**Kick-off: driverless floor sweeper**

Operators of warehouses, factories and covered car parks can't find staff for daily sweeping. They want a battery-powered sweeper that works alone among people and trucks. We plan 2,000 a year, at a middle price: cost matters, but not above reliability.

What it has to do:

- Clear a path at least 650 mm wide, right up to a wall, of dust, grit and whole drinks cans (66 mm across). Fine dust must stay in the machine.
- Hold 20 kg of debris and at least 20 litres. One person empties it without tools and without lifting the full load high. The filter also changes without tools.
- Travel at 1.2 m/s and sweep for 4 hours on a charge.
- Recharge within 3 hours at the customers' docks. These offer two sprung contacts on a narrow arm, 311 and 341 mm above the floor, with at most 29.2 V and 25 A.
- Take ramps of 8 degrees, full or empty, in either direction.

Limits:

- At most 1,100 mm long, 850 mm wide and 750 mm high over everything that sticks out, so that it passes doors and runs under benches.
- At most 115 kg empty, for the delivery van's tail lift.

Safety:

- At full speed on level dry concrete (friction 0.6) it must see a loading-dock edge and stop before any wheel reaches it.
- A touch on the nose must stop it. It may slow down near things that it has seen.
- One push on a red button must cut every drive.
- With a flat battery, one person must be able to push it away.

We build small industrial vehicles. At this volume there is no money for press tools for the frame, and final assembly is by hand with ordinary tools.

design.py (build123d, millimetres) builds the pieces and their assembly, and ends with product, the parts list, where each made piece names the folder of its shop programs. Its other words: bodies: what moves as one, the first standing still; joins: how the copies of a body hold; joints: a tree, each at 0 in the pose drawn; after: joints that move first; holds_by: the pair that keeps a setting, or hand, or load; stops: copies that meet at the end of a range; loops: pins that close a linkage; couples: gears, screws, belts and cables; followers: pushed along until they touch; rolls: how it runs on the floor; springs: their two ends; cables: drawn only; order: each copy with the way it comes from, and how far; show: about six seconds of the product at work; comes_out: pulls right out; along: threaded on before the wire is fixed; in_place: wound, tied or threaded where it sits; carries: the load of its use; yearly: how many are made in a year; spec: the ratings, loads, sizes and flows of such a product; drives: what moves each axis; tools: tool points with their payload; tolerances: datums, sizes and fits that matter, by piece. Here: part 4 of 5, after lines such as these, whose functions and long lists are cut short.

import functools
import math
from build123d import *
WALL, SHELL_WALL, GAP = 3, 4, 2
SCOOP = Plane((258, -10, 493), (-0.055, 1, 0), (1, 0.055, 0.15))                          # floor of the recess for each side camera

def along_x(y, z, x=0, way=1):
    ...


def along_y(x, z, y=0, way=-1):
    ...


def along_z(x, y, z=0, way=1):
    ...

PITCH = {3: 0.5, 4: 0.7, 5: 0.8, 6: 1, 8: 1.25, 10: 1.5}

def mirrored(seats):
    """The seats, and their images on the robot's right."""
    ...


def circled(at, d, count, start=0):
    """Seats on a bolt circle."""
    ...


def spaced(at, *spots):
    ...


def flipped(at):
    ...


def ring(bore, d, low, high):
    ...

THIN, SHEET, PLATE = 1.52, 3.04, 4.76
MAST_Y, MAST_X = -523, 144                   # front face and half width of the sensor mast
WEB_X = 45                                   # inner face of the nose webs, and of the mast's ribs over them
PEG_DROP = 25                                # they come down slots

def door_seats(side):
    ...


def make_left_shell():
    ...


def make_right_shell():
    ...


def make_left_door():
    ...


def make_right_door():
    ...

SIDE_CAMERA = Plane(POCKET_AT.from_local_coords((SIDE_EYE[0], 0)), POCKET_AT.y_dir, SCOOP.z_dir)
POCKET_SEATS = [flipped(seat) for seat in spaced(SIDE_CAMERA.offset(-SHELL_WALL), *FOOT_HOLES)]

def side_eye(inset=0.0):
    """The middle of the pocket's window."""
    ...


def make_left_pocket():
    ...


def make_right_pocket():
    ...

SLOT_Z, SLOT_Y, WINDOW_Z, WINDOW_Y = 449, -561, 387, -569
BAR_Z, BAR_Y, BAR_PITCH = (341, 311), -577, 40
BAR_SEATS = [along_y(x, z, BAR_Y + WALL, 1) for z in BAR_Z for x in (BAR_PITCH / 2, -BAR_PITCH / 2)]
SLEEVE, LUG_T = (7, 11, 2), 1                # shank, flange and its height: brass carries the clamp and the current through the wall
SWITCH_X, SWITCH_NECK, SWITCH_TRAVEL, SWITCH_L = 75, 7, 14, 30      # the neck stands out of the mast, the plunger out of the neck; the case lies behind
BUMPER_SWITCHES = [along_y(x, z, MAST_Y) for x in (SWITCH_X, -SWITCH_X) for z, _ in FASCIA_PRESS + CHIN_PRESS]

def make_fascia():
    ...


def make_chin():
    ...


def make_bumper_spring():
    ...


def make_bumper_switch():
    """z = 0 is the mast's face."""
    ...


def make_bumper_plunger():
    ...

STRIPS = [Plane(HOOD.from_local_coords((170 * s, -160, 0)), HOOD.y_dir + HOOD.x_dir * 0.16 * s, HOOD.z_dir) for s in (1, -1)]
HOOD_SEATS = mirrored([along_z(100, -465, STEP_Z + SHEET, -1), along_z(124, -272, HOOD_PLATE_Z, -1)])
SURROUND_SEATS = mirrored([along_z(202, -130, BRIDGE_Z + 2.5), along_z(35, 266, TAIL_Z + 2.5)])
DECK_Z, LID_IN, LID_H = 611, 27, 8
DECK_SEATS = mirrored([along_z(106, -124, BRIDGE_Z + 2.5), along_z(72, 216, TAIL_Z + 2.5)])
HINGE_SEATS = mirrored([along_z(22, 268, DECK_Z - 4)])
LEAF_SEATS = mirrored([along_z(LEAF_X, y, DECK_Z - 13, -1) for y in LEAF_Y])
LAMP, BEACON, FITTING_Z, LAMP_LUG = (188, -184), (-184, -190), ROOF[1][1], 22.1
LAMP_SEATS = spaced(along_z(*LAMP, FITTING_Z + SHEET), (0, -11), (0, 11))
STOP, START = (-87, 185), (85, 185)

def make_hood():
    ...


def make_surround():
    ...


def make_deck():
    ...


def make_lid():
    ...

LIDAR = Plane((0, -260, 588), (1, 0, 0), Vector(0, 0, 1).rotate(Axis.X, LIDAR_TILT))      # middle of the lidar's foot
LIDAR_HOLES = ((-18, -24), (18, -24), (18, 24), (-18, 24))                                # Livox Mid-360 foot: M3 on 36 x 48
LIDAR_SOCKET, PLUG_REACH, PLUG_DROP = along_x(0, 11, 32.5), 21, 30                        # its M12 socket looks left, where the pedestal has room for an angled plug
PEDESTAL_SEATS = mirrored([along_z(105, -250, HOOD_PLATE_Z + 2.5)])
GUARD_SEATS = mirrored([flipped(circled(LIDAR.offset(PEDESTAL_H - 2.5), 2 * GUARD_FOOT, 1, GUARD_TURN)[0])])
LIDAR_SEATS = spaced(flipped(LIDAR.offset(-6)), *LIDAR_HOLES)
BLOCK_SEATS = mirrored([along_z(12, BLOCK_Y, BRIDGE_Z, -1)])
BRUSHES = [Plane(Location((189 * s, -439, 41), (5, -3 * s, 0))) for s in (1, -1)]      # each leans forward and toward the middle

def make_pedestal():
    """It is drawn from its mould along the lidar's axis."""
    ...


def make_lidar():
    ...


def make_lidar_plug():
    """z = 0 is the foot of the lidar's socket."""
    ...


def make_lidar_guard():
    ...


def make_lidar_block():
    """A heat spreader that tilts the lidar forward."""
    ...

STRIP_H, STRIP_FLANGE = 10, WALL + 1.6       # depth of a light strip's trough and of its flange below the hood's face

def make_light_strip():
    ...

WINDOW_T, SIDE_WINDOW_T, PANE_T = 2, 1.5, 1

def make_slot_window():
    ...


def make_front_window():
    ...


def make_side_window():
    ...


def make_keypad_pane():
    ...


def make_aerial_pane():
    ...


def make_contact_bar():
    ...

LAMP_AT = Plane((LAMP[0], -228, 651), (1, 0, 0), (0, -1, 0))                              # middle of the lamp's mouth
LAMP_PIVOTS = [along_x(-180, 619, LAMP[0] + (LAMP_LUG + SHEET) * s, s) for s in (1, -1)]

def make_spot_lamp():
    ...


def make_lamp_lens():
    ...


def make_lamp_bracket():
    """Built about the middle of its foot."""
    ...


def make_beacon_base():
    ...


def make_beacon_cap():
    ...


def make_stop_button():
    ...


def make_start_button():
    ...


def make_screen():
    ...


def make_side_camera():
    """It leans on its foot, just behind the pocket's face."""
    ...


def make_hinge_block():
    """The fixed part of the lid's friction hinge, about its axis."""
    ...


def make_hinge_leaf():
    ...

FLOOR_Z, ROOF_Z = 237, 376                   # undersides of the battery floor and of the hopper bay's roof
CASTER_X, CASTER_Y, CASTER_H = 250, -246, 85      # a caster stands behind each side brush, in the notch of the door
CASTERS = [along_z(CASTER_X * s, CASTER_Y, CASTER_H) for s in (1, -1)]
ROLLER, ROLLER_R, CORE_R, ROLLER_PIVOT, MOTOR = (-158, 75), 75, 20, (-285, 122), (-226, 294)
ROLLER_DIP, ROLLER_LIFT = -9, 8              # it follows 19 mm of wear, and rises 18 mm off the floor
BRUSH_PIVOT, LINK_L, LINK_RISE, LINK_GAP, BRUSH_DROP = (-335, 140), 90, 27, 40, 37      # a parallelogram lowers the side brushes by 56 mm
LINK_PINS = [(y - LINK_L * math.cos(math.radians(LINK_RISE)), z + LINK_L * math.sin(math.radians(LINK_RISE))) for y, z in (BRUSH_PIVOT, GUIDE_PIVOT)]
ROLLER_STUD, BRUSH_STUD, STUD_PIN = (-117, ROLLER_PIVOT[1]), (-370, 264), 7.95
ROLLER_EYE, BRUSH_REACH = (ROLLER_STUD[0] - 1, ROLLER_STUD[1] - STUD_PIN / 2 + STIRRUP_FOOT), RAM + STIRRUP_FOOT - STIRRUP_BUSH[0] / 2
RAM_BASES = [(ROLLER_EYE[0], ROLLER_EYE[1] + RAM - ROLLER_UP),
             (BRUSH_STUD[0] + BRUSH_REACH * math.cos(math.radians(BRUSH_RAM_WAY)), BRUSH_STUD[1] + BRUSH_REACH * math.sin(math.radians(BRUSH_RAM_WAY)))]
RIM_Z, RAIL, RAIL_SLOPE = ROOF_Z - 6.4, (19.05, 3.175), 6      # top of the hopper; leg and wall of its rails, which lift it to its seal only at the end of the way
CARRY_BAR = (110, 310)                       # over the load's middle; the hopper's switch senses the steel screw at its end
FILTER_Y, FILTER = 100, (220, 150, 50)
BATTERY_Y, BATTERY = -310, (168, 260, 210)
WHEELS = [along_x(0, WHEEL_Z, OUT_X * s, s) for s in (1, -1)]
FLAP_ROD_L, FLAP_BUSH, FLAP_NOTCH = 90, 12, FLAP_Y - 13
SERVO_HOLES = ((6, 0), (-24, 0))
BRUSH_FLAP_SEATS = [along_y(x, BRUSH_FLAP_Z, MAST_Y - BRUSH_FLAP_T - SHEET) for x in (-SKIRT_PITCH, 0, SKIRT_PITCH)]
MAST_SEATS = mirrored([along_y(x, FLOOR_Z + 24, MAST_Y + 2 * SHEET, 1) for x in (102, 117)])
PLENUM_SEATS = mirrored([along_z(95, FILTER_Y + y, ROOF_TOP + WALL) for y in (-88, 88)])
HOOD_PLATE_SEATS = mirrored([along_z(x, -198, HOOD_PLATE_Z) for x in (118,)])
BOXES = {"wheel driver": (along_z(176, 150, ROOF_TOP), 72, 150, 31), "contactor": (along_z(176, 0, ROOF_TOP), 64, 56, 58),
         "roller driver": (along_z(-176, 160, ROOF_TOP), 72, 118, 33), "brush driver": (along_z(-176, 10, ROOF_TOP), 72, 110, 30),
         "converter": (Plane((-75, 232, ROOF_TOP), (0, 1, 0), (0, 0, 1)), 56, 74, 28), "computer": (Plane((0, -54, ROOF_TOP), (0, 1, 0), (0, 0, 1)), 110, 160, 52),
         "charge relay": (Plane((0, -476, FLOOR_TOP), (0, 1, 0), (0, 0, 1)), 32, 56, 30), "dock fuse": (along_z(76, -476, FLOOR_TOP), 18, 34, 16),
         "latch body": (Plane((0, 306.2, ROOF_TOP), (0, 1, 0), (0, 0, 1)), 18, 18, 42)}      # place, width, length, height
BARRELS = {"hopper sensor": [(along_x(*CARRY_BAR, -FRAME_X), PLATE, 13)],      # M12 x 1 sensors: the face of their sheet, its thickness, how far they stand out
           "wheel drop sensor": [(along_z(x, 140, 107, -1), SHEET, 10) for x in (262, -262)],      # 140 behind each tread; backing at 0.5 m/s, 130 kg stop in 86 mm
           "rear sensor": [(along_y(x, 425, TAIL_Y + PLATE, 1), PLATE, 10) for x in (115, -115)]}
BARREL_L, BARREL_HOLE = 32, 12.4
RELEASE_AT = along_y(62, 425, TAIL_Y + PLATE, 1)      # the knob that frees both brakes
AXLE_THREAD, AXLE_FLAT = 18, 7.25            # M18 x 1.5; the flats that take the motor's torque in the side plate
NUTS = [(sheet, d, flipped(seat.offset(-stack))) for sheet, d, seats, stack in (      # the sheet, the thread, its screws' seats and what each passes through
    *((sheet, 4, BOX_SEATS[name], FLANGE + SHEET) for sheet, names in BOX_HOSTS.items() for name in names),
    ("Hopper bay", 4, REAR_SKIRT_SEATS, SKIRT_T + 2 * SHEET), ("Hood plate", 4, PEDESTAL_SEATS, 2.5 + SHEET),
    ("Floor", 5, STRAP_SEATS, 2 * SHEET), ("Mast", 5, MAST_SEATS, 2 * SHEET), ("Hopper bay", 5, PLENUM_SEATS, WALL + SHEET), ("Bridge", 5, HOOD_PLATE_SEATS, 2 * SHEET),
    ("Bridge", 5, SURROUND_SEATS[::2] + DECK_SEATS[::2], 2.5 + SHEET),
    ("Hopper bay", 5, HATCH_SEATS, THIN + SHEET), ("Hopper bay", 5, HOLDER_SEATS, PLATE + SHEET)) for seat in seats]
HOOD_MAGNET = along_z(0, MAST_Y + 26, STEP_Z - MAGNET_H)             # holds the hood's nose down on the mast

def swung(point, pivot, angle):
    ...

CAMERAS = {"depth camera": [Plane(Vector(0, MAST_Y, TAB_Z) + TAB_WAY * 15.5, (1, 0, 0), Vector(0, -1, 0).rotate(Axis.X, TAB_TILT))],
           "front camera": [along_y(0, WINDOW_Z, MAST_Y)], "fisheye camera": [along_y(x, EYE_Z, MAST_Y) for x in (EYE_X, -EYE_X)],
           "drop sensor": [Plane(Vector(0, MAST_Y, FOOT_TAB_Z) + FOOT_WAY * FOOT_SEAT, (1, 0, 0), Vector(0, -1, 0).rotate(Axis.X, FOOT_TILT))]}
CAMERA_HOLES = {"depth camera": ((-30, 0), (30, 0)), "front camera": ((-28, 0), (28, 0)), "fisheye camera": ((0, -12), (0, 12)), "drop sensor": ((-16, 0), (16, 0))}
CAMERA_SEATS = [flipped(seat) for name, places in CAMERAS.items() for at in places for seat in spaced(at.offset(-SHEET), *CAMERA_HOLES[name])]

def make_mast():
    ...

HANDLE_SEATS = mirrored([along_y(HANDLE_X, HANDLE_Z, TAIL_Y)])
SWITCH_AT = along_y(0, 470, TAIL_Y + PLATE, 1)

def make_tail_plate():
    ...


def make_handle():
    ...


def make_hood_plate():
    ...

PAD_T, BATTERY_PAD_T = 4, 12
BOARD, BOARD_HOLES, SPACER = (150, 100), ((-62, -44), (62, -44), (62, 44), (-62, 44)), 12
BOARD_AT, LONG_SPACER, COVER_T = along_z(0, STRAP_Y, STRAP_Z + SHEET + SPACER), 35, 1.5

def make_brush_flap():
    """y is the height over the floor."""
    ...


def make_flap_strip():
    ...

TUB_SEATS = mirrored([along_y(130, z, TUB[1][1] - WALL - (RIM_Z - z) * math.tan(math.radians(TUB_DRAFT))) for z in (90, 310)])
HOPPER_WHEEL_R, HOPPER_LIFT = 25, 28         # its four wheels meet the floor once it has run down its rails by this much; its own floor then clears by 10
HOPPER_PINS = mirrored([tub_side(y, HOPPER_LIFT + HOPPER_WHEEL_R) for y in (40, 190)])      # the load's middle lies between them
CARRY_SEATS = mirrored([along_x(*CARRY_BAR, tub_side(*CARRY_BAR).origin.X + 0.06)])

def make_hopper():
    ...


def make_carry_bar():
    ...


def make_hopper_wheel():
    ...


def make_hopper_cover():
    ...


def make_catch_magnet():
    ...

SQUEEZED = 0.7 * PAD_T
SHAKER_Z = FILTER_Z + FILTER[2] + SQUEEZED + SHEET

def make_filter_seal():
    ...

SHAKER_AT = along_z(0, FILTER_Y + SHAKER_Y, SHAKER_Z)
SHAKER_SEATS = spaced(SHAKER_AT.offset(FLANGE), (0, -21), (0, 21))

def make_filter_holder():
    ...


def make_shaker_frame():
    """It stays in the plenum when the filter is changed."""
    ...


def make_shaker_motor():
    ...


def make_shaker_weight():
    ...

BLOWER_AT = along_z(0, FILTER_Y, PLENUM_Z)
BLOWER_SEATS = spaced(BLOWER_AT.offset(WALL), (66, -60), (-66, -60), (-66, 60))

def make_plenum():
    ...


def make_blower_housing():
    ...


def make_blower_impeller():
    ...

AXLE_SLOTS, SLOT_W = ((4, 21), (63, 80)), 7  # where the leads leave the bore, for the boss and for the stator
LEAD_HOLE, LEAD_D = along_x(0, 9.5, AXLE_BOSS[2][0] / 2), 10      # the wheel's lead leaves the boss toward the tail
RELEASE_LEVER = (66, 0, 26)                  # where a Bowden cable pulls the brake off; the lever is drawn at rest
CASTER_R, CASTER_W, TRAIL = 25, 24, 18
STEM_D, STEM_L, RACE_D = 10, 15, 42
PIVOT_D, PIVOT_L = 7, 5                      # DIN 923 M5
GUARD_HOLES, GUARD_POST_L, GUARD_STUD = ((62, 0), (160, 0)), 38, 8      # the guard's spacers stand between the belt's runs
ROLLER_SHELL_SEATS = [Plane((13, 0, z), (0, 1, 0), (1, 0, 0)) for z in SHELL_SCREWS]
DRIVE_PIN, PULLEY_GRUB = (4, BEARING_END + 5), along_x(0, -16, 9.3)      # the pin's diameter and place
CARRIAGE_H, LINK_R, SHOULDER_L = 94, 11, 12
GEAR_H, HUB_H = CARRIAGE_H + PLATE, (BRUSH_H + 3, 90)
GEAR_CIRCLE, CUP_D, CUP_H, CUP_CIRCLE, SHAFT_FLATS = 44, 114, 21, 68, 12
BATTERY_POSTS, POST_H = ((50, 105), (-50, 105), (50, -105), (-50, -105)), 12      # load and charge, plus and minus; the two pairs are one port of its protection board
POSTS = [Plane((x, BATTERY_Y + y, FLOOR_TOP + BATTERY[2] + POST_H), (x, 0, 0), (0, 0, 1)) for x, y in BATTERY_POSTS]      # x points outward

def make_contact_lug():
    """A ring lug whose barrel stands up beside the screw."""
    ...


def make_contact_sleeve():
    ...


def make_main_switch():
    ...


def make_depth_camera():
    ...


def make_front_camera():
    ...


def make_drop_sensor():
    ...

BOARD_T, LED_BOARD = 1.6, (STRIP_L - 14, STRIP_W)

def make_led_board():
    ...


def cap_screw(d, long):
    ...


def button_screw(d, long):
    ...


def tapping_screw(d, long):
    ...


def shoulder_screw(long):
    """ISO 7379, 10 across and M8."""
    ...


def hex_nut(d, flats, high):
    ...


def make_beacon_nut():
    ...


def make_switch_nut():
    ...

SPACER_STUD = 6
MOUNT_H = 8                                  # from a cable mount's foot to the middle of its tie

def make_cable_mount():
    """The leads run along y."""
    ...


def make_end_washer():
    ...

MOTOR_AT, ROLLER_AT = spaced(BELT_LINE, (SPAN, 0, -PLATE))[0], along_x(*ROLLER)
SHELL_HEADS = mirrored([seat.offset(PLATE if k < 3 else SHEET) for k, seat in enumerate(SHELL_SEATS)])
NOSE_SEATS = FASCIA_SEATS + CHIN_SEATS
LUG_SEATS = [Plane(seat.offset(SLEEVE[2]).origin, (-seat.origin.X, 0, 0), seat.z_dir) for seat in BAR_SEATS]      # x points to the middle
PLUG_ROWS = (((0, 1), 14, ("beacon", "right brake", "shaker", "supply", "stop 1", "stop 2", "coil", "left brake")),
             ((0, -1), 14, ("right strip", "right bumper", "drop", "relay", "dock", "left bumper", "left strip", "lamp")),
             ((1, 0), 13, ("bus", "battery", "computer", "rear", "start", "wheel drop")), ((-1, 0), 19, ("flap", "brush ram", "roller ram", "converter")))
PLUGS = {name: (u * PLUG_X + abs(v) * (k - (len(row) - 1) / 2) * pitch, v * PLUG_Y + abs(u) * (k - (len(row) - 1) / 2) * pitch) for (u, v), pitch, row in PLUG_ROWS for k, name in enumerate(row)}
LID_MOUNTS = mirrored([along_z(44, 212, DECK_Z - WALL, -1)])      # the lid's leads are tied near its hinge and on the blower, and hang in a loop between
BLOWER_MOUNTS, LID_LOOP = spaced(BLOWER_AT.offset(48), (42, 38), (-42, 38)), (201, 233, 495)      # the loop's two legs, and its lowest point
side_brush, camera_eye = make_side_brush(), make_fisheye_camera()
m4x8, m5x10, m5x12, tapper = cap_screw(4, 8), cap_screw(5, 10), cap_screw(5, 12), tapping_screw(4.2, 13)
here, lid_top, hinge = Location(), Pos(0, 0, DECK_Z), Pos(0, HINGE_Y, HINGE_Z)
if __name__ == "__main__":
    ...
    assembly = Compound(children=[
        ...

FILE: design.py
        *[Pos(0, FILTER_Y, z) * make_filter_seal() for z in (ROOF_Z, SHAKER_Z + SQUEEZED - PAD_T, SHAKER_Z - SHEET - PAD_T)],  # Filter seal
        here * make_filter_holder(),  # Filter holder-1
        here * make_shaker_frame(),  # Shaker frame-1
        SHAKER_AT * make_shaker_motor(),  # Shaker motor-1
        SHAKER_AT * make_shaker_weight(),  # Shaker weight-1
        *[seat * cap_screw(4, 6) for seat in SHAKER_SEATS],  # Shaker screw
        here * make_plenum(),  # Plenum-1
        *[seat * m5x10 for seat in PLENUM_SEATS],  # Plenum screw
        BLOWER_AT * make_blower_housing(),  # Blower housing-1
        BLOWER_AT * make_blower_impeller(),  # Blower impeller-1
        *[seat * tapper for seat in BLOWER_SEATS],  # Blower screw
        here * make_tail_plate(),  # Tail plate-1
        here * make_handle(),  # Handle-1
        *[seat * cap_screw(8, 16) for seat in HANDLE_SEATS],  # Handle screw
        SWITCH_AT * make_main_switch(),  # Main switch-1

        here * make_mast(),  # Mast-1
        *[seat * m5x10 for seat in MAST_SEATS],  # Mast screw
        CAMERAS["depth camera"][0] * make_depth_camera(),  # Depth camera-1
        CAMERAS["front camera"][0] * make_front_camera(),  # Front camera-1
        *[at * camera_eye for at in CAMERAS["fisheye camera"]],  # Fisheye camera
        CAMERAS["drop sensor"][0] * make_drop_sensor(),  # Drop sensor-1
        *[seat * m4x8 for seat in CAMERA_SEATS],  # Sensor screw
        along_y(0, 0, MAST_Y) * make_brush_flap(),  # Brush flap-1
        BRUSH_FLAP_SEATS[1].offset(-SHEET) * make_flap_strip(),  # Flap strip-1
        *[seat * button_screw(4, 8) for seat in BRUSH_FLAP_SEATS],  # Flap screw
        here * make_fascia(),  # Fascia-1
        here * make_chin(),  # Chin-1
        *[flipped(seat.offset(-SHEET)) * make_bumper_spring() for seat in NOSE_SEATS],  # Bumper spring
        *[seat * ring(5.3, 15, 0, 1.2) for seat in NOSE_SEATS],  # Nose washer
        *[seat.offset(1.2) * tapping_screw(4.8, 16) for seat in NOSE_SEATS],  # Nose screw
        *[at * make_bumper_switch() for at in BUMPER_SWITCHES],  # Bumper switch
        *[at * make_bumper_plunger() for at in BUMPER_SWITCHES],  # Bumper plunger
        along_y(0, SLOT_Z, SLOT_Y) * make_slot_window(),  # Slot window-1
        along_y(0, WINDOW_Z, WINDOW_Y) * make_front_window(),  # Front window-1
        *[along_y(0, z, BAR_Y) * make_contact_bar() for z in BAR_Z],  # Contact bar
        *[seat * make_contact_sleeve() for seat in BAR_SEATS],  # Contact sleeve
        *[seat * make_contact_lug() for seat in LUG_SEATS],  # Contact lug
        *[seat.offset(LUG_T) * ring(4.3, 9, 0, 0.5) for seat in LUG_SEATS],  # Contact washer
        *[seat.offset(LUG_T + 0.5) * button_screw(4, 12) for seat in LUG_SEATS],  # Contact screw

        here * make_left_shell(),  # Left shell-1
        here * make_right_shell(),  # Right shell-1
        *[seat * tapping_screw(4.8, 16) for seat in SHELL_HEADS],  # Shell screw
        here * make_left_pocket(),  # Left pocket-1
        here * make_right_pocket(),  # Right pocket-1
        *[at * make_side_window() for at in mirrored([side_eye()])],  # Side window
        *[at * make_side_camera() for at in mirrored([SIDE_CAMERA])],  # Side camera
        *[seat * tapping_screw(4.2, 19) for seat in mirrored(POCKET_SEATS)],  # Pocket screw
        here * make_left_door(),  # Left door-1
        here * make_right_door(),  # Right door-1
        *[seat * tapper for seat in door_seats(1) + mirrored(door_seats(-1))[2:]],  # Door screw

        here * make_hood_plate(),  # Hood plate-1
        *[seat * m5x10 for seat in HOOD_PLATE_SEATS],  # Hood plate screw
        here * make_lidar_block(),  # Lidar block-1
        *[seat * m5x12 for seat in BLOCK_SEATS],  # Block screw
        LIDAR * make_lidar(),  # Lidar-1
        LIDAR.location * LIDAR_SOCKET.location * make_lidar_plug(),  # Lidar plug-1
        *[seat * cap_screw(3, 10) for seat in LIDAR_SEATS],  # Lidar screw
        here * make_pedestal(),  # Pedestal-1
        *[seat * m4x8 for seat in PEDESTAL_SEATS],  # Pedestal screw
        here * make_lidar_guard(),  # Lidar guard-1
        *[seat * tapping_screw(2.9, 9.5) for seat in GUARD_SEATS],  # Guard screw
        here * make_hood(),  # Hood-1
        *[seat.offset(SHEET) * tapper for seat in HOOD_SEATS],  # Hood screw
        *[at * make_light_strip() for at in STRIPS],  # Light strip
        *[at.offset(-STRIP_H - BOARD_T) * make_led_board() for at in STRIPS],  # LED board
        here * make_surround(),  # Surround-1
        *[seat * cap_screw(5, 8) for seat in SURROUND_SEATS],  # Surround screw
        Pos(*LAMP, FITTING_Z) * make_lamp_bracket(),  # Lamp bracket-1
        *[seat * tapper for seat in LAMP_SEATS],  # Bracket screw
        LAMP_AT * make_spot_lamp(),  # Spot lamp-1
        *[at * make_lamp_lens() for at in spaced(LAMP_AT, (22, 0, -8), (-22, 0, -8))],  # Lamp lens
        *[seat * button_screw(4, 8) for seat in LAMP_PIVOTS],  # Lamp screw
        Pos(*BEACON, FITTING_Z) * make_beacon_base(),  # Beacon base-1
        Pos(*BEACON, FITTING_Z + 22) * make_beacon_cap(),  # Beacon cap-1
        Pos(*BEACON, FITTING_Z - WALL - 6) * make_beacon_nut(),  # Beacon nut-1
        here * make_deck(),  # Deck-1
        *[seat * cap_screw(5, 8) for seat in DECK_SEATS],  # Deck screw
        hinge * make_hinge_block(),  # Hinge block-1
        hinge * make_hinge_leaf(),  # Hinge leaf-1
        *[seat * tapping_screw(4.2, 19) for seat in HINGE_SEATS],  # Hinge screw
        *[seat * tapping_screw(2.9, 9.5) for seat in LEAF_SEATS],  # Leaf screw
        here * make_lid(),  # Lid-1
        lid_top * make_screen(),  # Screen-1
        Pos(0, 0, DECK_Z - PANE_T) * make_keypad_pane(),  # Keypad pane-1
        Pos(0, 0, DECK_Z - PANE_T) * make_aerial_pane(),  # Aerial pane-1
        Pos(*STOP, DECK_Z) * make_stop_button(),  # Stop button-1
        Pos(*START, DECK_Z) * make_start_button(),  # Start button-1
        *[at * make_switch_nut() for at in (along_z(*STOP, DECK_Z - WALL, -1), along_z(*START, DECK_Z - WALL, -1), flipped(SWITCH_AT.offset(-PLATE)))],  # Switch nut
        *[at * make_cable_mount() for at in LID_MOUNTS + BLOWER_MOUNTS],  # Cable mount

        here * make_hopper(),  # Hopper-1
        here * make_hopper_cover(),  # Hopper cover-1
        *[seat * tapping_screw(4.8, 16) for seat in TUB_SEATS],  # Hopper screw
        along_x(*CARRY_BAR) * make_carry_bar(),  # Carry bar-1
        *[seat * make_end_washer() for seat in CARRY_SEATS],  # Carry washer
        *[seat.offset(1.6) * button_screw(6, 16) for seat in CARRY_SEATS],  # Carry screw
        *[at.offset(1.6) * make_hopper_wheel() for at in HOPPER_PINS],  # Hopper wheel
        *[at.offset(1.6 + SHOULDER_L) * shoulder_screw(SHOULDER_L) for at in HOPPER_PINS],  # Hopper pin
        *[seat * ring(8.4, 16, 0, 1.6) for at in HOPPER_PINS for seat in (at, flipped(at.offset(-WALL)))],  # Hopper washer
        *[flipped(at.offset(-WALL - 1.6)) * hex_nut(8, 13, 6.8) for at in HOPPER_PINS],  # Hopper nut
        HOOD_MAGNET * make_catch_magnet(),  # Catch magnet-1
        flipped(HOOD_MAGNET.offset(-SHEET)) * button_screw(4, 8),  # Magnet screw-1
    ])


# ---------------------------------------------------------------- product
def made(material, finish, *names):
    return {name: {"folder": name.lower().replace(" ", "_"), "material": material, "finish": finish} for name in names}


def standard(size, *names, **more):
    return {name: {"bought": size, **more} for name in names}


def unit(what, finish, grams, *threads, **more):
    return {"bought": what, "finish": finish, "grams": grams, **({"threads": [t for each in threads for t in each]} if threads else {}), **more}


def thread(seats, d, low, high, male=False, pitch=None):
    """A thread on each seat's axis, between two heights over it."""
    return [{"male": male, "d": d, "pitch": pitch or PITCH[d], "from": seat.offset(high).origin, "to": seat.offset(low).origin} for seat in seats]


def copies(name, last, first=1):
    return [f"{name}-{k}" for k in range(first, last + 1)]


def ones(*names, k=1):
    return [f"{name}-{k}" for name in names]


def step(what, way, travel=40, **more):
    return {"put": [what] if isinstance(what, str) else what, "from": tuple(way), "travel": travel, **more}


def way_in(what, *moves, **more):
    """A step in several straight moves, from its place outward."""
    return {"put": [what] if isinstance(what, str) else what, "path": moves, **more}


def driven(names, seats, travel=30):
    """Screws, each along its own axis."""
    ways = {}
    for name, seat in zip(copies(names, len(seats)) if isinstance(names, str) else names, seats):
        ways.setdefault(tuple(round(c, 6) + 0 for c in seat.z_dir), []).append(name)
    return [step(some, way, travel) for way, some in ways.items()]


def group(name, first, *steps):
    return {"group": name, "steps": [{"put": [first] if isinstance(first, str) else first}, *steps]}


UP, DOWN, LEFT, RIGHT, FRONT, REAR = (0, 0, 1), (0, 0, -1), (1, 0, 0), (-1, 0, 0), (0, -1, 0), (0, 1, 0)
SIDES = ((1, "left", LEFT, RIGHT), (2, "right", RIGHT, LEFT))          # copy, name, outward, inward


NUT_NAMES = {4: "Small clinch nut", 5: "Clinch nut"}
CLINCHED = [(f"{name}-{k}", sheet, seat) for size, name in NUT_NAMES.items() for k, (sheet, _, seat) in enumerate((nut for nut in NUTS if nut[1] == size), 1)]


def clinch_steps(sheet):
    return driven(*zip(*((name, seat) for name, host, seat in CLINCHED if host == sheet)), 10)


def nutted(sheet):
    """A sheet with its nuts pressed in."""
    return group(sheet.lower(), f"{sheet}-1", *clinch_steps(sheet))


def wheel_steps(k, side, out, inward):
    return [
        group(f"{side} axle", f"Axle-{k}", step(copies("Lead sleeve", 2 * k, 2 * k - 1), REAR), step(f"Wheel stator-{k}", out, 60), step(f"Encoder head-{k}", out)),
        group(f"{side} cover", f"Wheel cover-{k}", step(ones("Cover bearing inner", "Cover bearing outer", k=k), inward), step(f"Encoder ring-{k}", inward)),
        group(f"{side} hub motor", f"Drum-{k}", step(ones("Wheel bearing inner", "Wheel bearing outer", k=k), out, 60), step(f"Wheel rotor-{k}", out, 60),
              step(f"@{side} axle", out, 110), step(f"@{side} cover", out), step(copies("Cover screw", 5 * k, 5 * k - 4), out), step(f"Lip seal-{k}", inward, 60), step(f"Tyre-{k}", inward, 70)),
        group(f"{side} wheel unit", f"Axle boss-{k}", step(ones("Brake body", "Brake disc", k=k), out), step(copies("Brake screw", 3 * k, 3 * k - 2), out),
              step(f"@{side} hub motor", out, 60)),
        step(f"@{side} wheel unit", out), step(copies("Boss screw", 4 * k, 4 * k - 3), inward), step(f"Axle nut-{k}", inward)]


def gearmotor_steps(k):
    up = BRUSHES[k - 1].z_dir
    return [step(ones("Gearmotor case", "Gearmotor shaft", k=k), up), step(copies("Gearmotor screw", 4 * k, 4 * k - 3), -up), step(f"Brush cup-{k}", -up),
            step(copies("Cup screw", 2 * k, 2 * k - 1), -up), step(f"Brush hub-{k}", -up)]


def link_steps(k, side, out, inward):
    """One side's links, pinned to the carriage."""
    pins = 3 * k - 2, 3 * k - 1
    return [group(f"{side} drive link", f"Drive link-{k}", step(f"Link bush-{pins[0]}", inward)),
            group(f"{side} guide link", f"Guide link-{k}", step(copies("Link bush", 3 * k, pins[1]), inward)),
            step(f"@{side} drive link", out), step(f"@{side} guide link", out),
            step([f"Pivot screw-{pin}" for pin in pins], out), step([f"Pivot nut-{pin}" for pin in pins], inward)]


SHELL_WAYS = ((100, (0, 0, 300)), (100, (0, 70, 0), (0, 0, 200)), (100, (0, -40, 0), (0, 0, 300)), (100, (0, 500, 0)), (100, (0, 500, 0)), (25, (0, 60, 0), (0, 0, 300)))      # inward, then out of the empty body


def belt_cover_steps():
    """Through the left door, as at each change of the belt: it is swung forward, drawn over the caster's plate and lowered."""
    swing = {"at": (0, *MOTOR), "axis": RIGHT, "angle": 6}
    return [way_in("Belt cover-1", (3, 0, 0), (0, -20, -28), (100, 0, 0), turn=swing), step(copies("Belt guard screw", 2), LEFT, 60)]


def shell_steps(k, side, out, inward):
    """The left half comes in high, so that the brow passes over the fascia, and sinks onto its pegs."""
    name, eye, scoop = side.capitalize(), mirrored([side_eye()])[k - 1], mirrored([SCOOP])[k - 1]
    return [group(f"{side} pocket", f"{name} pocket-1", step(f"Side window-{k}", eye.z_dir), step(f"Side camera-{k}", -scoop.z_dir)),
            group(f"{side} shell", f"{name} shell-1", step(f"@{side} pocket", scoop.z_dir), step(copies("Pocket screw", 2 * k, 2 * k - 1), -scoop.z_dir)),
            way_in("@left shell", (14, 0, 2 * PEG_DROP), (480, 0, 0)) if side == "left" else step("@right shell", out, 330),
            *(way_in(screw, Vector(inward) * reach, *moves) for screw, (reach, *moves) in zip(copies("Shell screw", 6 * k, 6 * k - 5), SHELL_WAYS)),
            *(belt_cover_steps() if side == "left" else []),
            step(f"{name} door-1", out), step(copies("Door screw", 2 * k, 2 * k - 1), out)]


def hinge_joint(name, on, moves, at, axis, **more):
    return {"name": name, "type": "hinge", "on": on, "moves": moves, "at": tuple(at), "axis": tuple(axis), **more}


def brush_stroke(angle):
    """How far the brushes' actuator runs out, to lower their links by an angle."""
    stud = [p + then - now for p, then, now in zip(BRUSH_STUD, swung(LINK_PINS[0], BRUSH_PIVOT, angle), LINK_PINS[0])]
    return round(math.dist(stud, RAM_BASES[1]) - BRUSH_REACH, 1)


def barrel_steps(name, first):
    """Sensors go in from behind their sheet, and are set between two nuts."""
    for k, (at, _, _) in enumerate(BARRELS[name.lower()]):
        yield group(f"{name.lower()} {k + 1}", f"{name}-{k + 1}", step(f"Sensor nut-{first + 2 * k + 1}", -at.z_dir))
        yield step(f"@{name.lower()} {k + 1}", -at.z_dir, 25)
        yield step(f"Sensor nut-{first + 2 * k}", at.z_dir, 15)

def lead(d, *corners, finish="black rubber"):
    """A cable through corners, each a point on the frame or (body, point); its bends have a radius of 3.3 d."""
    stations = [(c[0], Vector(c[1])) if isinstance(c, tuple) and isinstance(c[0], str) else ("frame", Vector(c)) for c in corners]
    ways = [(b - a).normalized() for (_, a), (_, b) in zip(stations, stations[1:])]
    through = [[*stations[0], ways[0]]]
    for (body, p), a, b in zip(stations[1:], ways, ways[1:]):
        t = max(3.3 * d * math.tan(math.radians(a.get_angle(b)) / 2), 2)
        through += [[body, p - a * t, a], [body, p + b * t, b]]
    through.append([*stations[-1], ways[-1]])
    return {"d": d, "finish": finish, "through": [[body, [round(c, 2) for c in p], [round(c, 3) for c in way]] for body, p, way in through]}


def plug(name, k, end, z):
    """A socket on a bought box, and the point at height z over it."""
    at, wide, long, high = BOXES[name]
    p = at.from_local_coords((15 * k, end * (long / 2 - 10), high + 8))
    return p, Vector(p.X, p.Y, z)


def socket(name, reach=30, high=20):
    """A socket on the control board, and the way out from under its cover."""
    p = BOARD_AT.from_local_coords((*PLUGS[name], BOARD_T))
    out = next(Vector(way) for way, _, row in PLUG_ROWS if name in row)
    return p, p + Vector(0, 0, high), p + Vector(0, 0, high) + out * reach


def post(k, reach):
    """Where a lead leaves the fuse or the lug on a post of the battery, and a point further out."""
    x, z = (28, 5) if k % 2 else (38, 11)
    return local(POSTS[k], (x, 0, z), (x + reach, 0, z))


def barrel(name, k=0, reach=20):
    at, _, out = BARRELS[name][k]
    return local(at, (0, 0, out - BARREL_L), (0, 0, out - BARREL_L - reach))


def bumper_leads(s):
    """From the control board through one side's three switches, in series."""
    top, middle, chin = (at.offset(8 - SHEET - SWITCH_L).origin for at in BUMPER_SWITCHES[3 * (s < 0):][:3])
    side, up, y = Vector(8 * s, 0, 0), Vector(0, 0, 8), top.Y
    return (lead(3, *socket("left bumper" if s > 0 else "right bumper"), (top.X, -455, 470), (top.X, y, 460), top + up), lead(3, top - up, middle + up),
            lead(3, middle + side, (100 * s, y + 14, middle.Z), (133 * s, y + 14, middle.Z - 12), (133 * s, y, 200), (chin.X, y, 180), chin + up))


def to_lid(d, side, dx, dz, start, end):
    """A lead to the lid. Between its two ties it hangs in a loop under the hinge, 240 long, of which the open lid takes 175."""
    (x, y, z), (x1, y1, z1) = (mounts[side < 0].offset(MOUNT_H + dz).origin + Vector(dx, 0, 0) for mounts in (BLOWER_MOUNTS, LID_MOUNTS))
    near, far, low = LID_LOOP[0] + dz, LID_LOOP[1] - dz, LID_LOOP[2] + dz
    cable = lead(d, *start, (x + 12 * side, y - 40, z), (x, y - 16, z), (x, near, z), (x, near, low), (x1, far, low), *on("lid", (x1, far, z1), (x1, STOP[1], z1), *end))
    next(point for point in cable["through"] if point[0] == "lid")[0] = "frame"      # the bend under the hinge straightens as the lid opens
    return cable


def contact(k, reach):
    return on("fascia", *local(LUG_SEATS[k], (9, 0, 14), (9, 0, reach)))


def to(end):
    return end[::-1]


def on(body, *points):
    return [(body, p) for p in points]


def local(at, *points):
    return [at.from_local_coords(p) for p in points]


def into_wheel(s, *start):
    """A wheel's lead as far as its boss, and from there its three phases of 2.5 mm2 and the sensors' core through the axle."""
    at, (inner, outer), x, z = WHEELS[s < 0], AXLE_SLOTS, LEAD_HOLE.origin.X, LEAD_HOLE.origin.Z
    cores = [lead(3, *local(at, (x - 22, v, z + u), (-u, v, z + u), (-u, v, outer[1] - 6.5 - u), (25, v, outer[1] - 6.5 - u))) for u in (-1.6, 1.6) for v in (-1.6, 1.6)]
    return lead(9, *start, (242 * s, 84, 300), *local(at, (84, 0, z), (x - 22, 0, z))), *cores


def to_brake(s, y):
    """The Bowden cable that frees a brake."""
    lever = WHEELS[s < 0].from_local_coords(RELEASE_LEVER)
    return lead(5, *local(RELEASE_AT, (2.6 * s, 0, -34), (2.6 * s, 0, y - RELEASE_AT.origin.Y)), (128 * s, y, 440), (200 * s, 190, 440), (236 * s, 150, 400), (lever.X, 56, 260), (lever.X, lever.Y, 160), lever + Vector(0, 0, 5))


BRUSH_TOUCH, BRUSH_STROKE = brush_stroke(15), brush_stroke(BRUSH_DROP)
HOPPER_RUN = math.floor(HOPPER_LIFT / math.sin(math.radians(RAIL_SLOPE)))      # from there on it rolls on the floor
GREY, METALLIC, DARK, BLACK, FRAME_COAT = "#5b626d plastic", "#6c748a paint", "#3a3c40 plastic", "black plastic", "black paint"
WELDS = [*((plate, piece) for plate in copies("Side plate", 2) for piece in ones("Floor", "Shroud", "Hopper bay", "Bridge", "Tail bridge")),
         *(("Floor-1", piece) for piece in (*ones("Shroud", "Battery stop"), *copies("Mast rib", 2))), ("Shroud-1", "Hopper bay-1"), *(("Tail plate-1", piece) for piece in ones("Hopper bay", "Tail bridge")),
         *((web, piece) for web in copies("Nose web", 2) for piece in ones("Floor", "Shroud")), *((f"{name}-{k}", f"Side plate-{k}") for name in ("Rail", "Sensor tab", "Caster plate", "Ballast") for k in (1, 2)),
         *((f"Chamber wall-{k}", piece) for k in (1, 2) for piece in (*ones("Shroud", "Hopper bay"), f"Caster plate-{k}")),
         *((f"Shell stay-{k}", f"Side plate-{(k + 1) // 2}") for k in (1, 2, 3, 4)), ("Short stud-1", "Side plate-2"), ("Long stud-2", "Side plate-2"),
         ("Long stud-1", "Idler arm-1"), ("Long stud-3", "Cheek-2"), *((cheek, "Carriage-1") for cheek in copies("Cheek", 2))]
PRESSED = [*((name, f"{sheet}-1") for name, sheet, _ in CLINCHED), *((f"Shaft bush-{k + 1}", f"Side plate-{k % 2 + 1}") for k in range(4)),
           *((f"Link bush-{k + 1}", f"{'Guide' if k % 3 else 'Drive'} link-{k // 3 + 1}") for k in range(6)), ("Drive pin-1", "Roller shaft-1"),
           ("Servo pin-1", "Servo arm-1"), *((bush, "Flap bar-1") for bush in copies("Flap bush", 2)),
           *((f"Arm pin-{k + 1}", f"Torque shaft-{k // 4 + 1}") for k in range(8))]
# The stator takes retaining compound as well as its press fit
PAIRED = (("Wheel bearing inner", "Axle", "press"), ("Wheel bearing outer", "Drum", "press"), ("Cover bearing inner", "Axle", "press"), ("Cover bearing outer", "Wheel cover", "press"),
          ("Wheel stator", "Axle", "press"), ("Wheel rotor", "Drum", "glue"), ("Encoder head", "Axle", "glue"), ("Encoder ring", "Wheel cover", "glue"), ("Lip seal", "Drum", "press"),
          ("Tyre", "Drum", "glue"), ("Roller bearing outer", "Bearing housing", "press"),
          ("Brush hub", "Gearmotor shaft", "press"), ("LED board", "Light strip", "glue"), ("Battery pad", "Battery strap", "glue"))
GLUED = (("Rim seal-1", "Hopper bay-1"), ("Mouth seal-1", "Hopper bay-1"), ("Slot window-1", "Fascia-1"), ("Front window-1", "Fascia-1"),
         ("Light strip-1", "Hood-1"), ("Light strip-2", "Hood-1"), *zip(copies("Cable mount", 4), ones("Lid", "Lid", "Blower housing", "Blower housing")),
         ("Filter seal-1", "Filter holder-1"), ("Filter seal-2", "Plenum-1"), ("Filter seal-2", "Shaker frame-1"), ("Filter seal-3", "Shaker frame-1"),
         ("Screen-1", "Lid-1"), ("Keypad pane-1", "Lid-1"), ("Aerial pane-1", "Lid-1"), *((f"Lead sleeve-{k + 1}", f"Axle-{k // 2 + 1}") for k in range(4)),
         ("Side window-1", "Left pocket-1"), ("Side window-2", "Right pocket-1"))
SPOT = "LED warning spot lamp, twin lens, 24 V 6 W"
BEACON_UNIT, HINGE_UNIT, CASTER_UNIT = "LED beacon, blue, 24 V 3 W, M12 stud", "friction hinge 2.5 N m", "low swivel caster 50 mm for guided vehicles, polyurethane on steel, 80 kg, sealed races, stem M10 x 15"
HUB_MOTOR, BRAKE, ENCODER = "frameless outrunner brushless motor 24 V 150 W with Hall sensors, 8 N m", "spring-applied brake 24 V 8 W, 10 N m, with hand release and its microswitch", "magnetic ring encoder 5 V, 4096 lines"
ROLLER_MOTOR, ACTUATOR = "brushless motor 24 V 250 W 2000 rpm with Hall sensors", "linear actuator 24 V 20 W, 500 N, 50 mm, self-locking, with potentiometer and end switches"
GEARMOTOR, BLOWER, SHAKER = "planetary gear motor 24 V 50 W, 30:1, 130 rpm, hexagon shaft", "brushless motor 24 V 150 W with centrifugal fan", "vibration motor 24 V 8 W"
ROLLER_BRUSH, LATCH = "roller brush 150 x 360, two half shells, polypropylene tufts", "spring latch with flange and pull knob, 8 mm bevelled bolt"
SERVO, BUMPER_SWITCH = "sealed servo 24 V 10 W, 3 N m, with a 55 mm arm", "sealed plunger switch M12 x 1, break contact, opens at 2 mm, 14 mm travel, 24 V 3 A"
SHOULDER_SCREW = unit("shoulder screw ISO 7379 10 x 12, M8", "blackened steel", 22, thread([Plane.XY], 8, -SHOULDER_L - 13, -SHOULDER_L, True), material="alloy steel 42CrMo4")
BARREL_THREAD = thread([Plane.XY], 12, -BARREL_L, 0, True, 1)

product = {
    "name": "Autonomous floor sweeper",
    "yearly": 2000,
    "pieces": {
        **made("mild steel S235", FRAME_COAT, "Side plate", "Floor", "Shroud", "Hopper bay", "Bridge", "Nose web", "Caster plate", "Rail", "Shell stay", "Short stud", "Long stud",
               "Mast", "Tail plate", "Tail bridge", "Handle", "Hood plate", "Battery strap", "Battery stop", "Motor arm", "Idler arm", "Carriage", "Cheek", "Drive link", "Guide link", "Lamp bracket",
               "Hatch cover", "Filter holder", "Shaker frame", "Mast rib", "Sensor tab", "Flap bar", "Chamber wall", "Flap strip", "Clamp strip", "Side strip", "Ballast"),
        **made("mild steel S235", "zinc steel", "Roller shaft", "Stirrup"),
        **made("spring steel", "zinc steel", "Bumper spring"),
        **made("steel C45", "zinc steel", "Axle", "Torque shaft"),
        **made("aluminium 6061-T6", "aluminium", "Axle boss", "Bearing housing", "Lidar block", "Carry bar"),
        **made("aluminium A380", "aluminium", "Drum"),
        **made("aluminium A380", "#77787b paint", "Wheel cover"),
        **made("brass C360", "chrome", "Contact bar"),
        **made("rubber NR", "black rubber", "Tyre", "Front lip", "Rear skirt", "Side skirt", "Brush flap"),
        **made("foam", "black rubber", "Rim seal", "Mouth seal", "Filter seal", "Battery pad"),
        **made("PC-ABS", GREY, "Left shell", "Right shell", "Left door", "Right door", "Chin", "Hood", "Surround", "Hopper cover"),
        **made("PC-ABS", METALLIC, "Fascia", "Left pocket", "Right pocket"),
        **made("PC-ABS", DARK, "Deck", "Pedestal"),
        **made("PC-ABS", "#8b8d92 plastic", "Lid"),
        **made("PA6-GF30", DARK, "Lidar guard", "Brush hub"),
        **made("ABS", BLACK, "Belt guard", "Belt cover", "Brush cup", "Plenum"),
        **made("PP", BLACK, "Hopper"),
        **made("PC", "white plastic", "Light strip"),
        **made("PC", "clear", "Board cover"),
        **made("acrylic", BLACK, "Slot window", "Front window", "Side window", "Keypad pane", "Aerial pane"),
        **made("FR4", "green plastic", "Control board"),
        **made("FR4", "white plastic", "LED board"),
        **standard("ISO4762 M3x6", "Board screw"),
        **standard("ISO4762 M3x10", "Lidar screw"),
        **standard("ISO4762 M4x12", "Cover screw"),
        **standard("ISO4762 M4x6", "Shaker screw"),
        **standard("ISO4762 M4x8", "Box screw", "Sensor screw", "Pedestal screw"),
        **standard("ISO4762 M4x10", "Servo screw"),
        **standard("ISO4762 M4x20", "Brake screw"),
        **standard("ISO4762 M5x8", "Surround screw", "Deck screw"),
        **standard("ISO4762 M5x10", "Housing screw", "Strap screw", "Plenum screw", "Hood plate screw", "Mast screw"),
        **standard("ISO4762 M5x12", "Motor screw", "Block screw", "Gearmotor screw"),
        **standard("ISO4762 M5x16", "Arm screw"),
        **standard("ISO2338 4x12", "Arm pin"),
        **standard("ISO2338 4x20", "Drive pin"),
        **standard("ISO4762 M5x30", "Roller screw"),
        **standard("ISO4762 M6x20", "Boss screw"),
        **standard("ISO4762 M8x12", "Post screw"),
        **standard("ISO4762 M8x16", "Handle screw", "Stirrup screw"),
        **standard("ISO7380 M4x6", "Cup screw"),
        **standard("ISO7380 M4x8", "Lamp screw", "Magnet screw"),
        **standard("ISO7380 M4x8", "Flap screw", finish="blackened steel"),
        **standard("ISO7380 M4x10", "Lip screw", "Skirt screw", finish="blackened steel"),
        **standard("ISO7380 M5x10", "Belt guard screw"),
        **standard("ISO7380 M4x12", "Strip screw", "Contact screw"),
        **standard("ISO7380 M6x12", "End screw"),
        **standard("ISO7380 M6x16", "Carry screw"),
        **standard("ISO4026 M4x5", "Pulley screw"),
        **standard("DIN137 M4", "Contact washer"),
        **standard("ISO7089 M8", "Hopper washer"),
        **standard("ISO4035 M12x1", "Sensor nut"),
        **standard("DIN6799 6", "Clip"),
        **standard("ISO4032 M8", "Pivot nut", "Hopper nut", "Flap nut"),
        **standard("ISO4032 M10", "Caster nut", finish="blackened steel"),
        **{name: {"bought": f"CLINCH M{d}"} for d, name in NUT_NAMES.items()},
        **standard("TAPPING 2.9x9.5", "Guard screw", "Leaf screw"),
        **standard("TAPPING 4.2x13", "Blower screw", "Hood screw", "Bracket screw"),
        **standard("TAPPING 4.2x13", "Door screw", finish="blackened steel"),
        **standard("TAPPING 4.2x19", "Hinge screw", "Pocket screw"),
        **standard("TAPPING 4.8x16", "Shell screw", "Hopper screw", "Nose screw"),
        **standard("ball bearing 6004-2RS", "Wheel bearing inner", "Wheel bearing outer", finish="steel", material="bearing steel 100Cr6"),
        **standard("ball bearing 6002-2RS", "Cover bearing inner", "Cover bearing outer", finish="steel", material="bearing steel 100Cr6"),
        **standard("ball bearing 6202-2RS", "Roller bearing inner", "Roller bearing outer", finish="steel", material="bearing steel 100Cr6"),
        **dict.fromkeys(("End washer", "Carry washer"), unit("large washer ISO 7093 M6", "zinc steel", 3, material="mild steel S235")),
        "Nose washer": unit("large washer ISO 7093 M5", "zinc steel", 1.5, material="mild steel S235"),
        **dict.fromkeys(("Pivot screw", "Hopper pin"), SHOULDER_SCREW),
        "Flap rod": unit("shoulder screw ISO 7379 10 x 90, M8", "blackened steel", 70, thread([Plane.XY], 8, -FLAP_ROD_L - 13, -FLAP_ROD_L, True), material="alloy steel 42CrMo4"),
        "Flap bush": unit("flanged plain bearing 10 x 12 x 20, dry-running polymer", BLACK, 1.3, material="acetal (POM)"),
        "Flap servo": unit(SERVO, FRAME_COAT, 150, thread(spaced(Plane.XY.offset(WEB_X), *SERVO_HOLES), 4, -8, 0)),
        "Servo arm": unit(SERVO, "aluminium", 20),
        "Servo pin": unit("slotted spring pin ISO 8752 4 x 20", "blackened steel", 1.2, material="spring steel"),
        "Motor pivot": unit("slotted shoulder screw DIN 923 M5 x 5", "zinc steel", 4, thread([Plane.XY], 5, -PIVOT_L - 7, -PIVOT_L, True), material="free-cutting steel 11SMnPb30"),
        "Guard post": unit("hexagon spacer M5 x 38, male and female", "zinc steel", 16, thread([Plane.XY], 5, -GUARD_STUD, 0, True), thread([Plane.XY], 5, GUARD_POST_L - 10, GUARD_POST_L),
                           material="free-cutting steel 11SMnPb30"),
        "Cable mount": unit("self-adhesive cable tie mount 19 x 19, with its tie", BLACK, 1, material="PA6"),
        "Thumb screw": unit("flat knurled thumb screw DIN 653 M5 x 10", "zinc steel", 11, thread([Plane.XY], 5, -10, 0, True), material="mild steel S235"),
        "Axle nut": unit("thin nut ISO 8675 M18 x 1.5", "zinc steel", 27, thread([Plane.XY], AXLE_THREAD, 0, 9, pitch=1.5), material="mild steel S235"),
        "Contact sleeve": unit("flanged brass compression limiter M4 x 3", "brass", 2, material="brass C360"),
        "Contact lug": unit("tinned ring lug M4, 6 mm2, bent at a right angle", "steel", 4, material="copper"),
        "Post lug": unit("tinned ring lug M8", "steel", 12, material="copper"),
        "Hopper wheel": unit("wheel 50 x 11, plain bore 10", BLACK, 14, material="PA6"),
        "Latch body": unit(LATCH, "zinc steel", 70),
        "Latch bolt": unit(LATCH, BLACK, 40),
        "Release knob": unit("twist-lock pull knob for two Bowden cables, M12 x 1", "#e0201c plastic", 90, thread([Plane.XY], 12, -14, 0, True, 1)),
        "Wing screw": unit("wing screw M6 x 16", "zinc steel", 14, thread([Plane.XY], 6, -16, 0, True), material="mild steel S235"),
        **{name: unit(f"hexagon spacer M3 x {long}, male and female", "brass", long / 5, thread([Plane.XY], 3, -SPACER_STUD, 0, True), thread([Plane.XY], 3, long - 7, long), material="brass C360")
           for name, long in (("Spacer", SPACER), ("Long spacer", LONG_SPACER))},
        "Beacon nut": unit("thin nut M12 x 1.5", "zinc steel", 7, thread([Plane.XY], 12, 0, 6, pitch=1.5), material="mild steel S235"),
        "Switch nut": unit("panel nut M22 x 1", BLACK, 2, thread([Plane.XY], 22, 0, 5, pitch=1), material="PA6"),
        "Shaft bush": unit("flanged plain bearing 20 x 23 x 7, dry-running polymer", BLACK, 2, material="acetal (POM)"),
        "Link bush": unit("flanged sintered bronze bush 10 x 13 x 10", "bronze", 4, material="sintered bronze"),
        "Stirrup bush": unit("sintered bronze bush ISO 2795 8 x 11 x 8", "bronze", 2.4, material="sintered bronze"),
        "Lead grommet": unit("grommet for a 6.4 mm hole in 3 mm", "black rubber", 0.3, material="rubber EPDM"),
        "Lead sleeve": unit("glass-silicone sleeving 12 mm, 6 long", "black rubber", 0.1, material="silicone"),
        "Lip seal": unit("shaft seal 20 x 30 x 5", "black rubber", 4, material="rubber NBR"),
        "Wheel stator": unit(HUB_MOTOR, "copper", 1350),
        "Wheel rotor": unit(HUB_MOTOR, "steel", 320),
        "Brake body": unit(BRAKE, "blackened steel", 620),
        "Brake disc": unit(BRAKE, "steel", 120),
        "Encoder head": unit(ENCODER, "green plastic", 8),
        "Encoder ring": unit(ENCODER, BLACK, 6),
        "Caster base": unit(CASTER_UNIT, "blackened steel", 90, thread([Plane.XY], STEM_D, 0, STEM_L, True)),
        "Caster fork": unit(CASTER_UNIT, "blackened steel", 120),
        "Caster wheel": unit(CASTER_UNIT, "#2a2b2e rubber", 85),
        "Roller shell": unit(ROLLER_BRUSH, BLACK, 460, material="PP"),
        "Tapped roller shell": unit(ROLLER_BRUSH + ", with thread inserts", BLACK, 460, thread(ROLLER_SHELL_SEATS, 5, -3.4, 6.8), material="PP"),
        "Roller motor": unit(ROLLER_MOTOR, FRAME_COAT, 2300, thread(circled(Plane.XY, 70, 4, 45), 5, -9, 0)),
        "Motor shaft": unit(ROLLER_MOTOR, "steel", 55),
        "Large pulley": unit("timing pulley HTD 5M, 40 teeth, 9 wide, bore 15, pinned hub", "aluminium", 105, material="aluminium 6061-T6"),
        "Small pulley": unit("timing pulley HTD 5M, 15 teeth, 9 wide, bore 10 with set screw", "aluminium", 16, thread([PULLEY_GRUB], 4, -4.3, 0.7), material="aluminium 6061-T6"),
        "Belt": unit("timing belt HTD 600-5M-9", "black rubber", 22, material="rubber CR"),
        "Actuator case": unit(ACTUATOR, "aluminium", 520),
        "Actuator rod": unit(ACTUATOR, "steel", 110),
        "Gearmotor case": unit(GEARMOTOR, FRAME_COAT, 1250, thread(circled(flipped(Plane.XY), GEAR_CIRCLE, 4, 45), 5, -10, 0)),
        "Gearmotor shaft": unit(GEARMOTOR, "steel", 55, thread([flipped(Plane.XY.offset(HUB_H[0] + 1 - GEAR_H))], 6, -13, 0)),
        "Side brush": unit("side brush 360 mm, nylon bristles on a polypropylene disc", "#18181a plastic", 380, material="PA6", flexible=True),      # only its bristles bend
        "Battery": unit("LiFePO4 battery 25.6 V 60 Ah with common-port protection board, thermistor and CAN", "#2c3a55 paint", 14000, thread(spaced(Plane.XY.offset(BATTERY[2] + POST_H), *BATTERY_POSTS), 8, -POST_H, 0)),
        "Wheel driver": unit("two-axis servo driver 24 V, 2 x 30 A peak, CAN", "aluminium", 520),
        "Roller driver": unit("two-channel brushless driver 24 V, 2 x 25 A peak, CAN", "aluminium", 420),
        "Brush driver": unit("two-channel motor driver 24 V, 2 x 10 A peak, CAN", "aluminium", 330),
        "Contactor": unit("contactor 24 V 100 A with fused distribution terminals", BLACK, 450),
        "Fuse": unit("battery terminal fuse 80 A 58 V, M8", BLACK, 70),
        "Charge fuse": unit("battery terminal fuse 40 A 58 V, M8", BLACK, 70),
        "Dock fuse": unit("covered fuse holder with a 2 A 58 V blade fuse", BLACK, 25),
        "Charge relay": unit("power relay 24 V 3.8 W, 60 A, normally open", BLACK, 120),
        "Hopper sensor": unit("inductive proximity switch M12 x 1, 6 mm on steel, 24 V 0.3 W", "steel", 25, BARREL_THREAD),
        "Drop sensor": unit("time-of-flight line sensor, 65 degrees, 2 m, on while it sees floor all along, 24 V 1.5 W", BLACK, 30, thread(spaced(flipped(Plane.XY), *CAMERA_HOLES["drop sensor"]), 4, -7, 0)),
        "Wheel drop sensor": unit("optical distance switch M12 x 1, 400 mm, on while it sees floor, 24 V 0.6 W", "steel", 25, BARREL_THREAD),
        "Rear sensor": unit("ultrasonic distance switch M12 x 1, 400 mm, 24 V 0.6 W", "steel", 25, BARREL_THREAD),
        "Bumper switch": unit(BUMPER_SWITCH, BLACK, 16, thread([Plane.XY], 12, -SHEET, SWITCH_NECK, True, 1)),
        "Bumper plunger": unit(BUMPER_SWITCH, "steel", 4),
        "Converter": unit("DC converter 24 V to 12 V 120 W with remote on and off", "aluminium", 280),
        "Computer": unit("navigation computer 12 V 30 W in a finned case, with radio and inertial sensor", "#30343a paint", 1300),
        "Filter": unit("pleated panel filter H13, 220 x 150 x 50", "white plastic", 480),
        "Shaker motor": unit(SHAKER, "steel", 90),
        "Shaker weight": unit(SHAKER, "brass", 35),
        "Blower housing": unit(BLOWER, BLACK, 950),
        "Blower impeller": unit(BLOWER, "aluminium", 220),
        "Main switch": unit("key switch 22 mm, 24 V 2 A", BLACK, 60, thread([Plane.XY], 22, -12, 0, True, 1)),
        "Stop button": unit("emergency stop button 22 mm, two break contacts, 24 V 6 A", "#e0201c plastic", 55, thread([Plane.XY], 22, -12, 0, True, 1)),
        "Start button": unit("push button 22 mm, 24 V 2 A", "steel", 30, thread([Plane.XY], 22, -12, 0, True, 1)),
        "Screen": unit("touch display 7 inch, 12 V 4 W", "#d8dadf plastic", 260),
        "Depth camera": unit("depth camera module USB 5 V 2 W", BLACK, 45, thread(spaced(flipped(Plane.XY), *CAMERA_HOLES["depth camera"]), 4, -7, 0)),
        "Front camera": unit("stereo colour camera USB 5 V 3 W", BLACK, 120, thread(spaced(flipped(Plane.XY), *CAMERA_HOLES["front camera"]), 4, -7, 0)),
        "Fisheye camera": unit("fisheye camera USB 5 V 1 W", BLACK, 35, thread(spaced(flipped(Plane.XY), *CAMERA_HOLES["fisheye camera"]), 4, -7, 0)),
        "Side camera": unit("depth camera module on an angled foot, USB 5 V 1.5 W", BLACK, 25),
        "Lidar": unit("3D lidar Livox Mid-360, 12 V 6.5 W", "#1c1d20 paint", 265, thread(spaced(flipped(Plane.XY), *LIDAR_HOLES), 3, -6, 0), thread([LIDAR_SOCKET], 12, 0, 8, True, 1)),
        "Lidar plug": unit("angled plug M12 x 1, 12 pins, on the lidar's lead", BLACK, 20, thread([Plane.XY], 12, 1, 9, pitch=1)),
        "Spot lamp": unit(SPOT, "#3a3a3c paint", 330, thread([along_x(-32, -48, LAMP_LUG * s, s) for s in (1, -1)], 4, -9, 0)),
        "Lamp lens": unit(SPOT, "#101114 plastic", 4),
        "Beacon base": unit(BEACON_UNIT, BLACK, 70, thread([Plane.XY], 12, -12, 0, True, 1.5)),
        "Beacon cap": unit(BEACON_UNIT, "#1c56f0 plastic", 15),
        "Hinge block": unit(HINGE_UNIT, BLACK, 60),
        "Hinge leaf": unit(HINGE_UNIT, BLACK, 25),
        "Catch magnet": unit("ferrite pot magnet 32 x 7, M4, 75 N", "zinc steel", 32, thread([flipped(Plane.XY)], 4, -7, 0)),
    },
    "bodies": {
        "frame": ["Floor-1"],
        **{f"{side} wheel": [*ones("Drum", "Wheel cover", "Tyre", "Wheel rotor", "Brake disc", "Encoder ring", "Lip seal", "Wheel bearing outer", "Cover bearing outer", k=k), *copies("Cover screw", 5 * k, 5 * k - 4)] for k, side, *_ in SIDES},
        **{f"{side} caster {part}": [f"Caster {part}-{k}"] for k, side, *_ in SIDES for part in ("fork", "wheel")},
        "roller arms": [*ones("Torque shaft", "Motor arm", "Idler arm", "Long stud", "Roller motor", "Motor pivot", "Belt", "Belt guard", "Belt cover"), "Clip-1", *copies("Arm screw", 4), *copies("Arm pin", 4), *copies("Bearing housing", 2),
                        *copies("Roller bearing outer", 2), *copies("Housing screw", 6), *copies("Motor screw", 2), *copies("Guard post", 2), *copies("Belt guard screw", 2)],
        "roller": [*ones("Roller shaft", "Roller shell", "Tapped roller shell", "Large pulley", "Drive pin", "End washer", "End screw"), *copies("Roller screw", 3), *copies("Roller bearing inner", 2)],
        "roller rotor": ["Motor shaft-1", "Small pulley-1", "Pulley screw-1"],
        "roller actuator": ["Actuator case-1"],
        "roller rod": ones("Actuator rod", "Stirrup", "Stirrup screw"),
        "drive links": ["Torque shaft-2", *copies("Drive link", 2), *copies("Arm screw", 8, 5), *copies("Arm pin", 8, 5), "Link bush-1", "Link bush-4"],
        **{f"{side} guide link": [f"Guide link-{k}", *copies("Link bush", 3 * k, 3 * k - 1)] for k, side, *_ in SIDES},
        "carriage": ["Carriage-1", *copies("Cheek", 2), "Long stud-3", "Clip-4", *(name for k in (1, 2, 4, 5) for name in ones("Pivot screw", "Pivot nut", k=k)),
                     *copies("Gearmotor case", 2), *copies("Brush cup", 2), *copies("Gearmotor screw", 8), *copies("Cup screw", 4)],
        "brush actuator": ["Actuator case-2"],
        "brush rod": ones("Actuator rod", "Stirrup", "Stirrup screw", k=2),
        "stirrup bush": ["Stirrup bush-1"],
        "flap": [*ones("Flap bar", "Front lip", "Clamp strip"), *copies("Flap bush", 2), *copies("Lip screw", 5)],
        "servo arm": ones("Servo arm", "Servo pin"),
        **{f"{side} brush": ones("Gearmotor shaft", "Brush hub", "Side brush", "Wing screw", k=k) for k, side, *_ in SIDES},
        "impeller": ["Blower impeller-1"],
        "shaker weight": ["Shaker weight-1"],
        "hopper": [*ones("Hopper", "Hopper cover", "Carry bar"), *copies("Hopper washer", 8), *copies("Carry washer", 2), *copies("Carry screw", 2),
                   *(copy for name in ("Hopper screw", "Hopper pin", "Hopper nut") for copy in copies(name, 4))],
        **{f"hopper wheel {k}": [wheel] for k, wheel in enumerate(copies("Hopper wheel", 4), 1)},
        **{f"plunger {k}": [plunger] for k, plunger in enumerate(copies("Bumper plunger", 6), 1)},
        "latch": ["Latch bolt-1"],
        "fascia": [*ones("Fascia", "Slot window", "Front window"), *copies("Contact bar", 2),
                   *(copy for name in ("Contact sleeve", "Contact lug", "Contact washer", "Contact screw", "Nose washer", "Nose screw") for copy in copies(name, 4))],
        "chin": ["Chin-1", *copies("Nose washer", 6, 5), *copies("Nose screw", 6, 5)],
        "lid": [*ones("Lid", "Hinge leaf", "Screen", "Keypad pane", "Aerial pane", "Stop button", "Start button"), *copies("Switch nut", 2), *copies("Leaf screw", 4), *copies("Cable mount", 2)],
    },
    # Machine screws and nuts that clamp metal on metal are set with medium thread locker; thumb and wing screws, and those that carry current, are not.
    "joins": [*([a, b, "weld"] for a, b in WELDS), *([a, b, "glue"] for a, b in GLUED), *([f"{a}-{k}", f"{b}-{k}", how] for a, b, how in PAIRED for k in (1, 2)),
              *([a, b, "press"] for a, b in PRESSED), ["Hood plate-1", "Catch magnet-1", "magnet"]],
    "joints": [
        *(hinge_joint(f"{side} wheel", "frame", f"{side} wheel", WHEELS[k - 1].offset(60).origin, LEFT) for k, side, *_ in SIDES),
        *(hinge_joint(f"{side} caster swivel", "frame", f"{side} caster fork", CASTERS[k - 1].offset(-12).origin, UP) for k, side, *_ in SIDES),
        *(hinge_joint(f"{side} caster wheel", f"{side} caster fork", f"{side} caster wheel", (CASTERS[k - 1].origin.X, CASTER_Y + TRAIL, CASTER_R), LEFT) for k, side, *_ in SIDES),
        hinge_joint("roller lift", "frame", "roller arms", (0, *ROLLER_PIVOT), LEFT, range=[ROLLER_DIP, ROLLER_LIFT]),
        hinge_joint("roller", "roller arms", "roller", (0, *ROLLER), LEFT),
        hinge_joint("roller rotor", "roller arms", "roller rotor", MOTOR_AT.origin, LEFT),
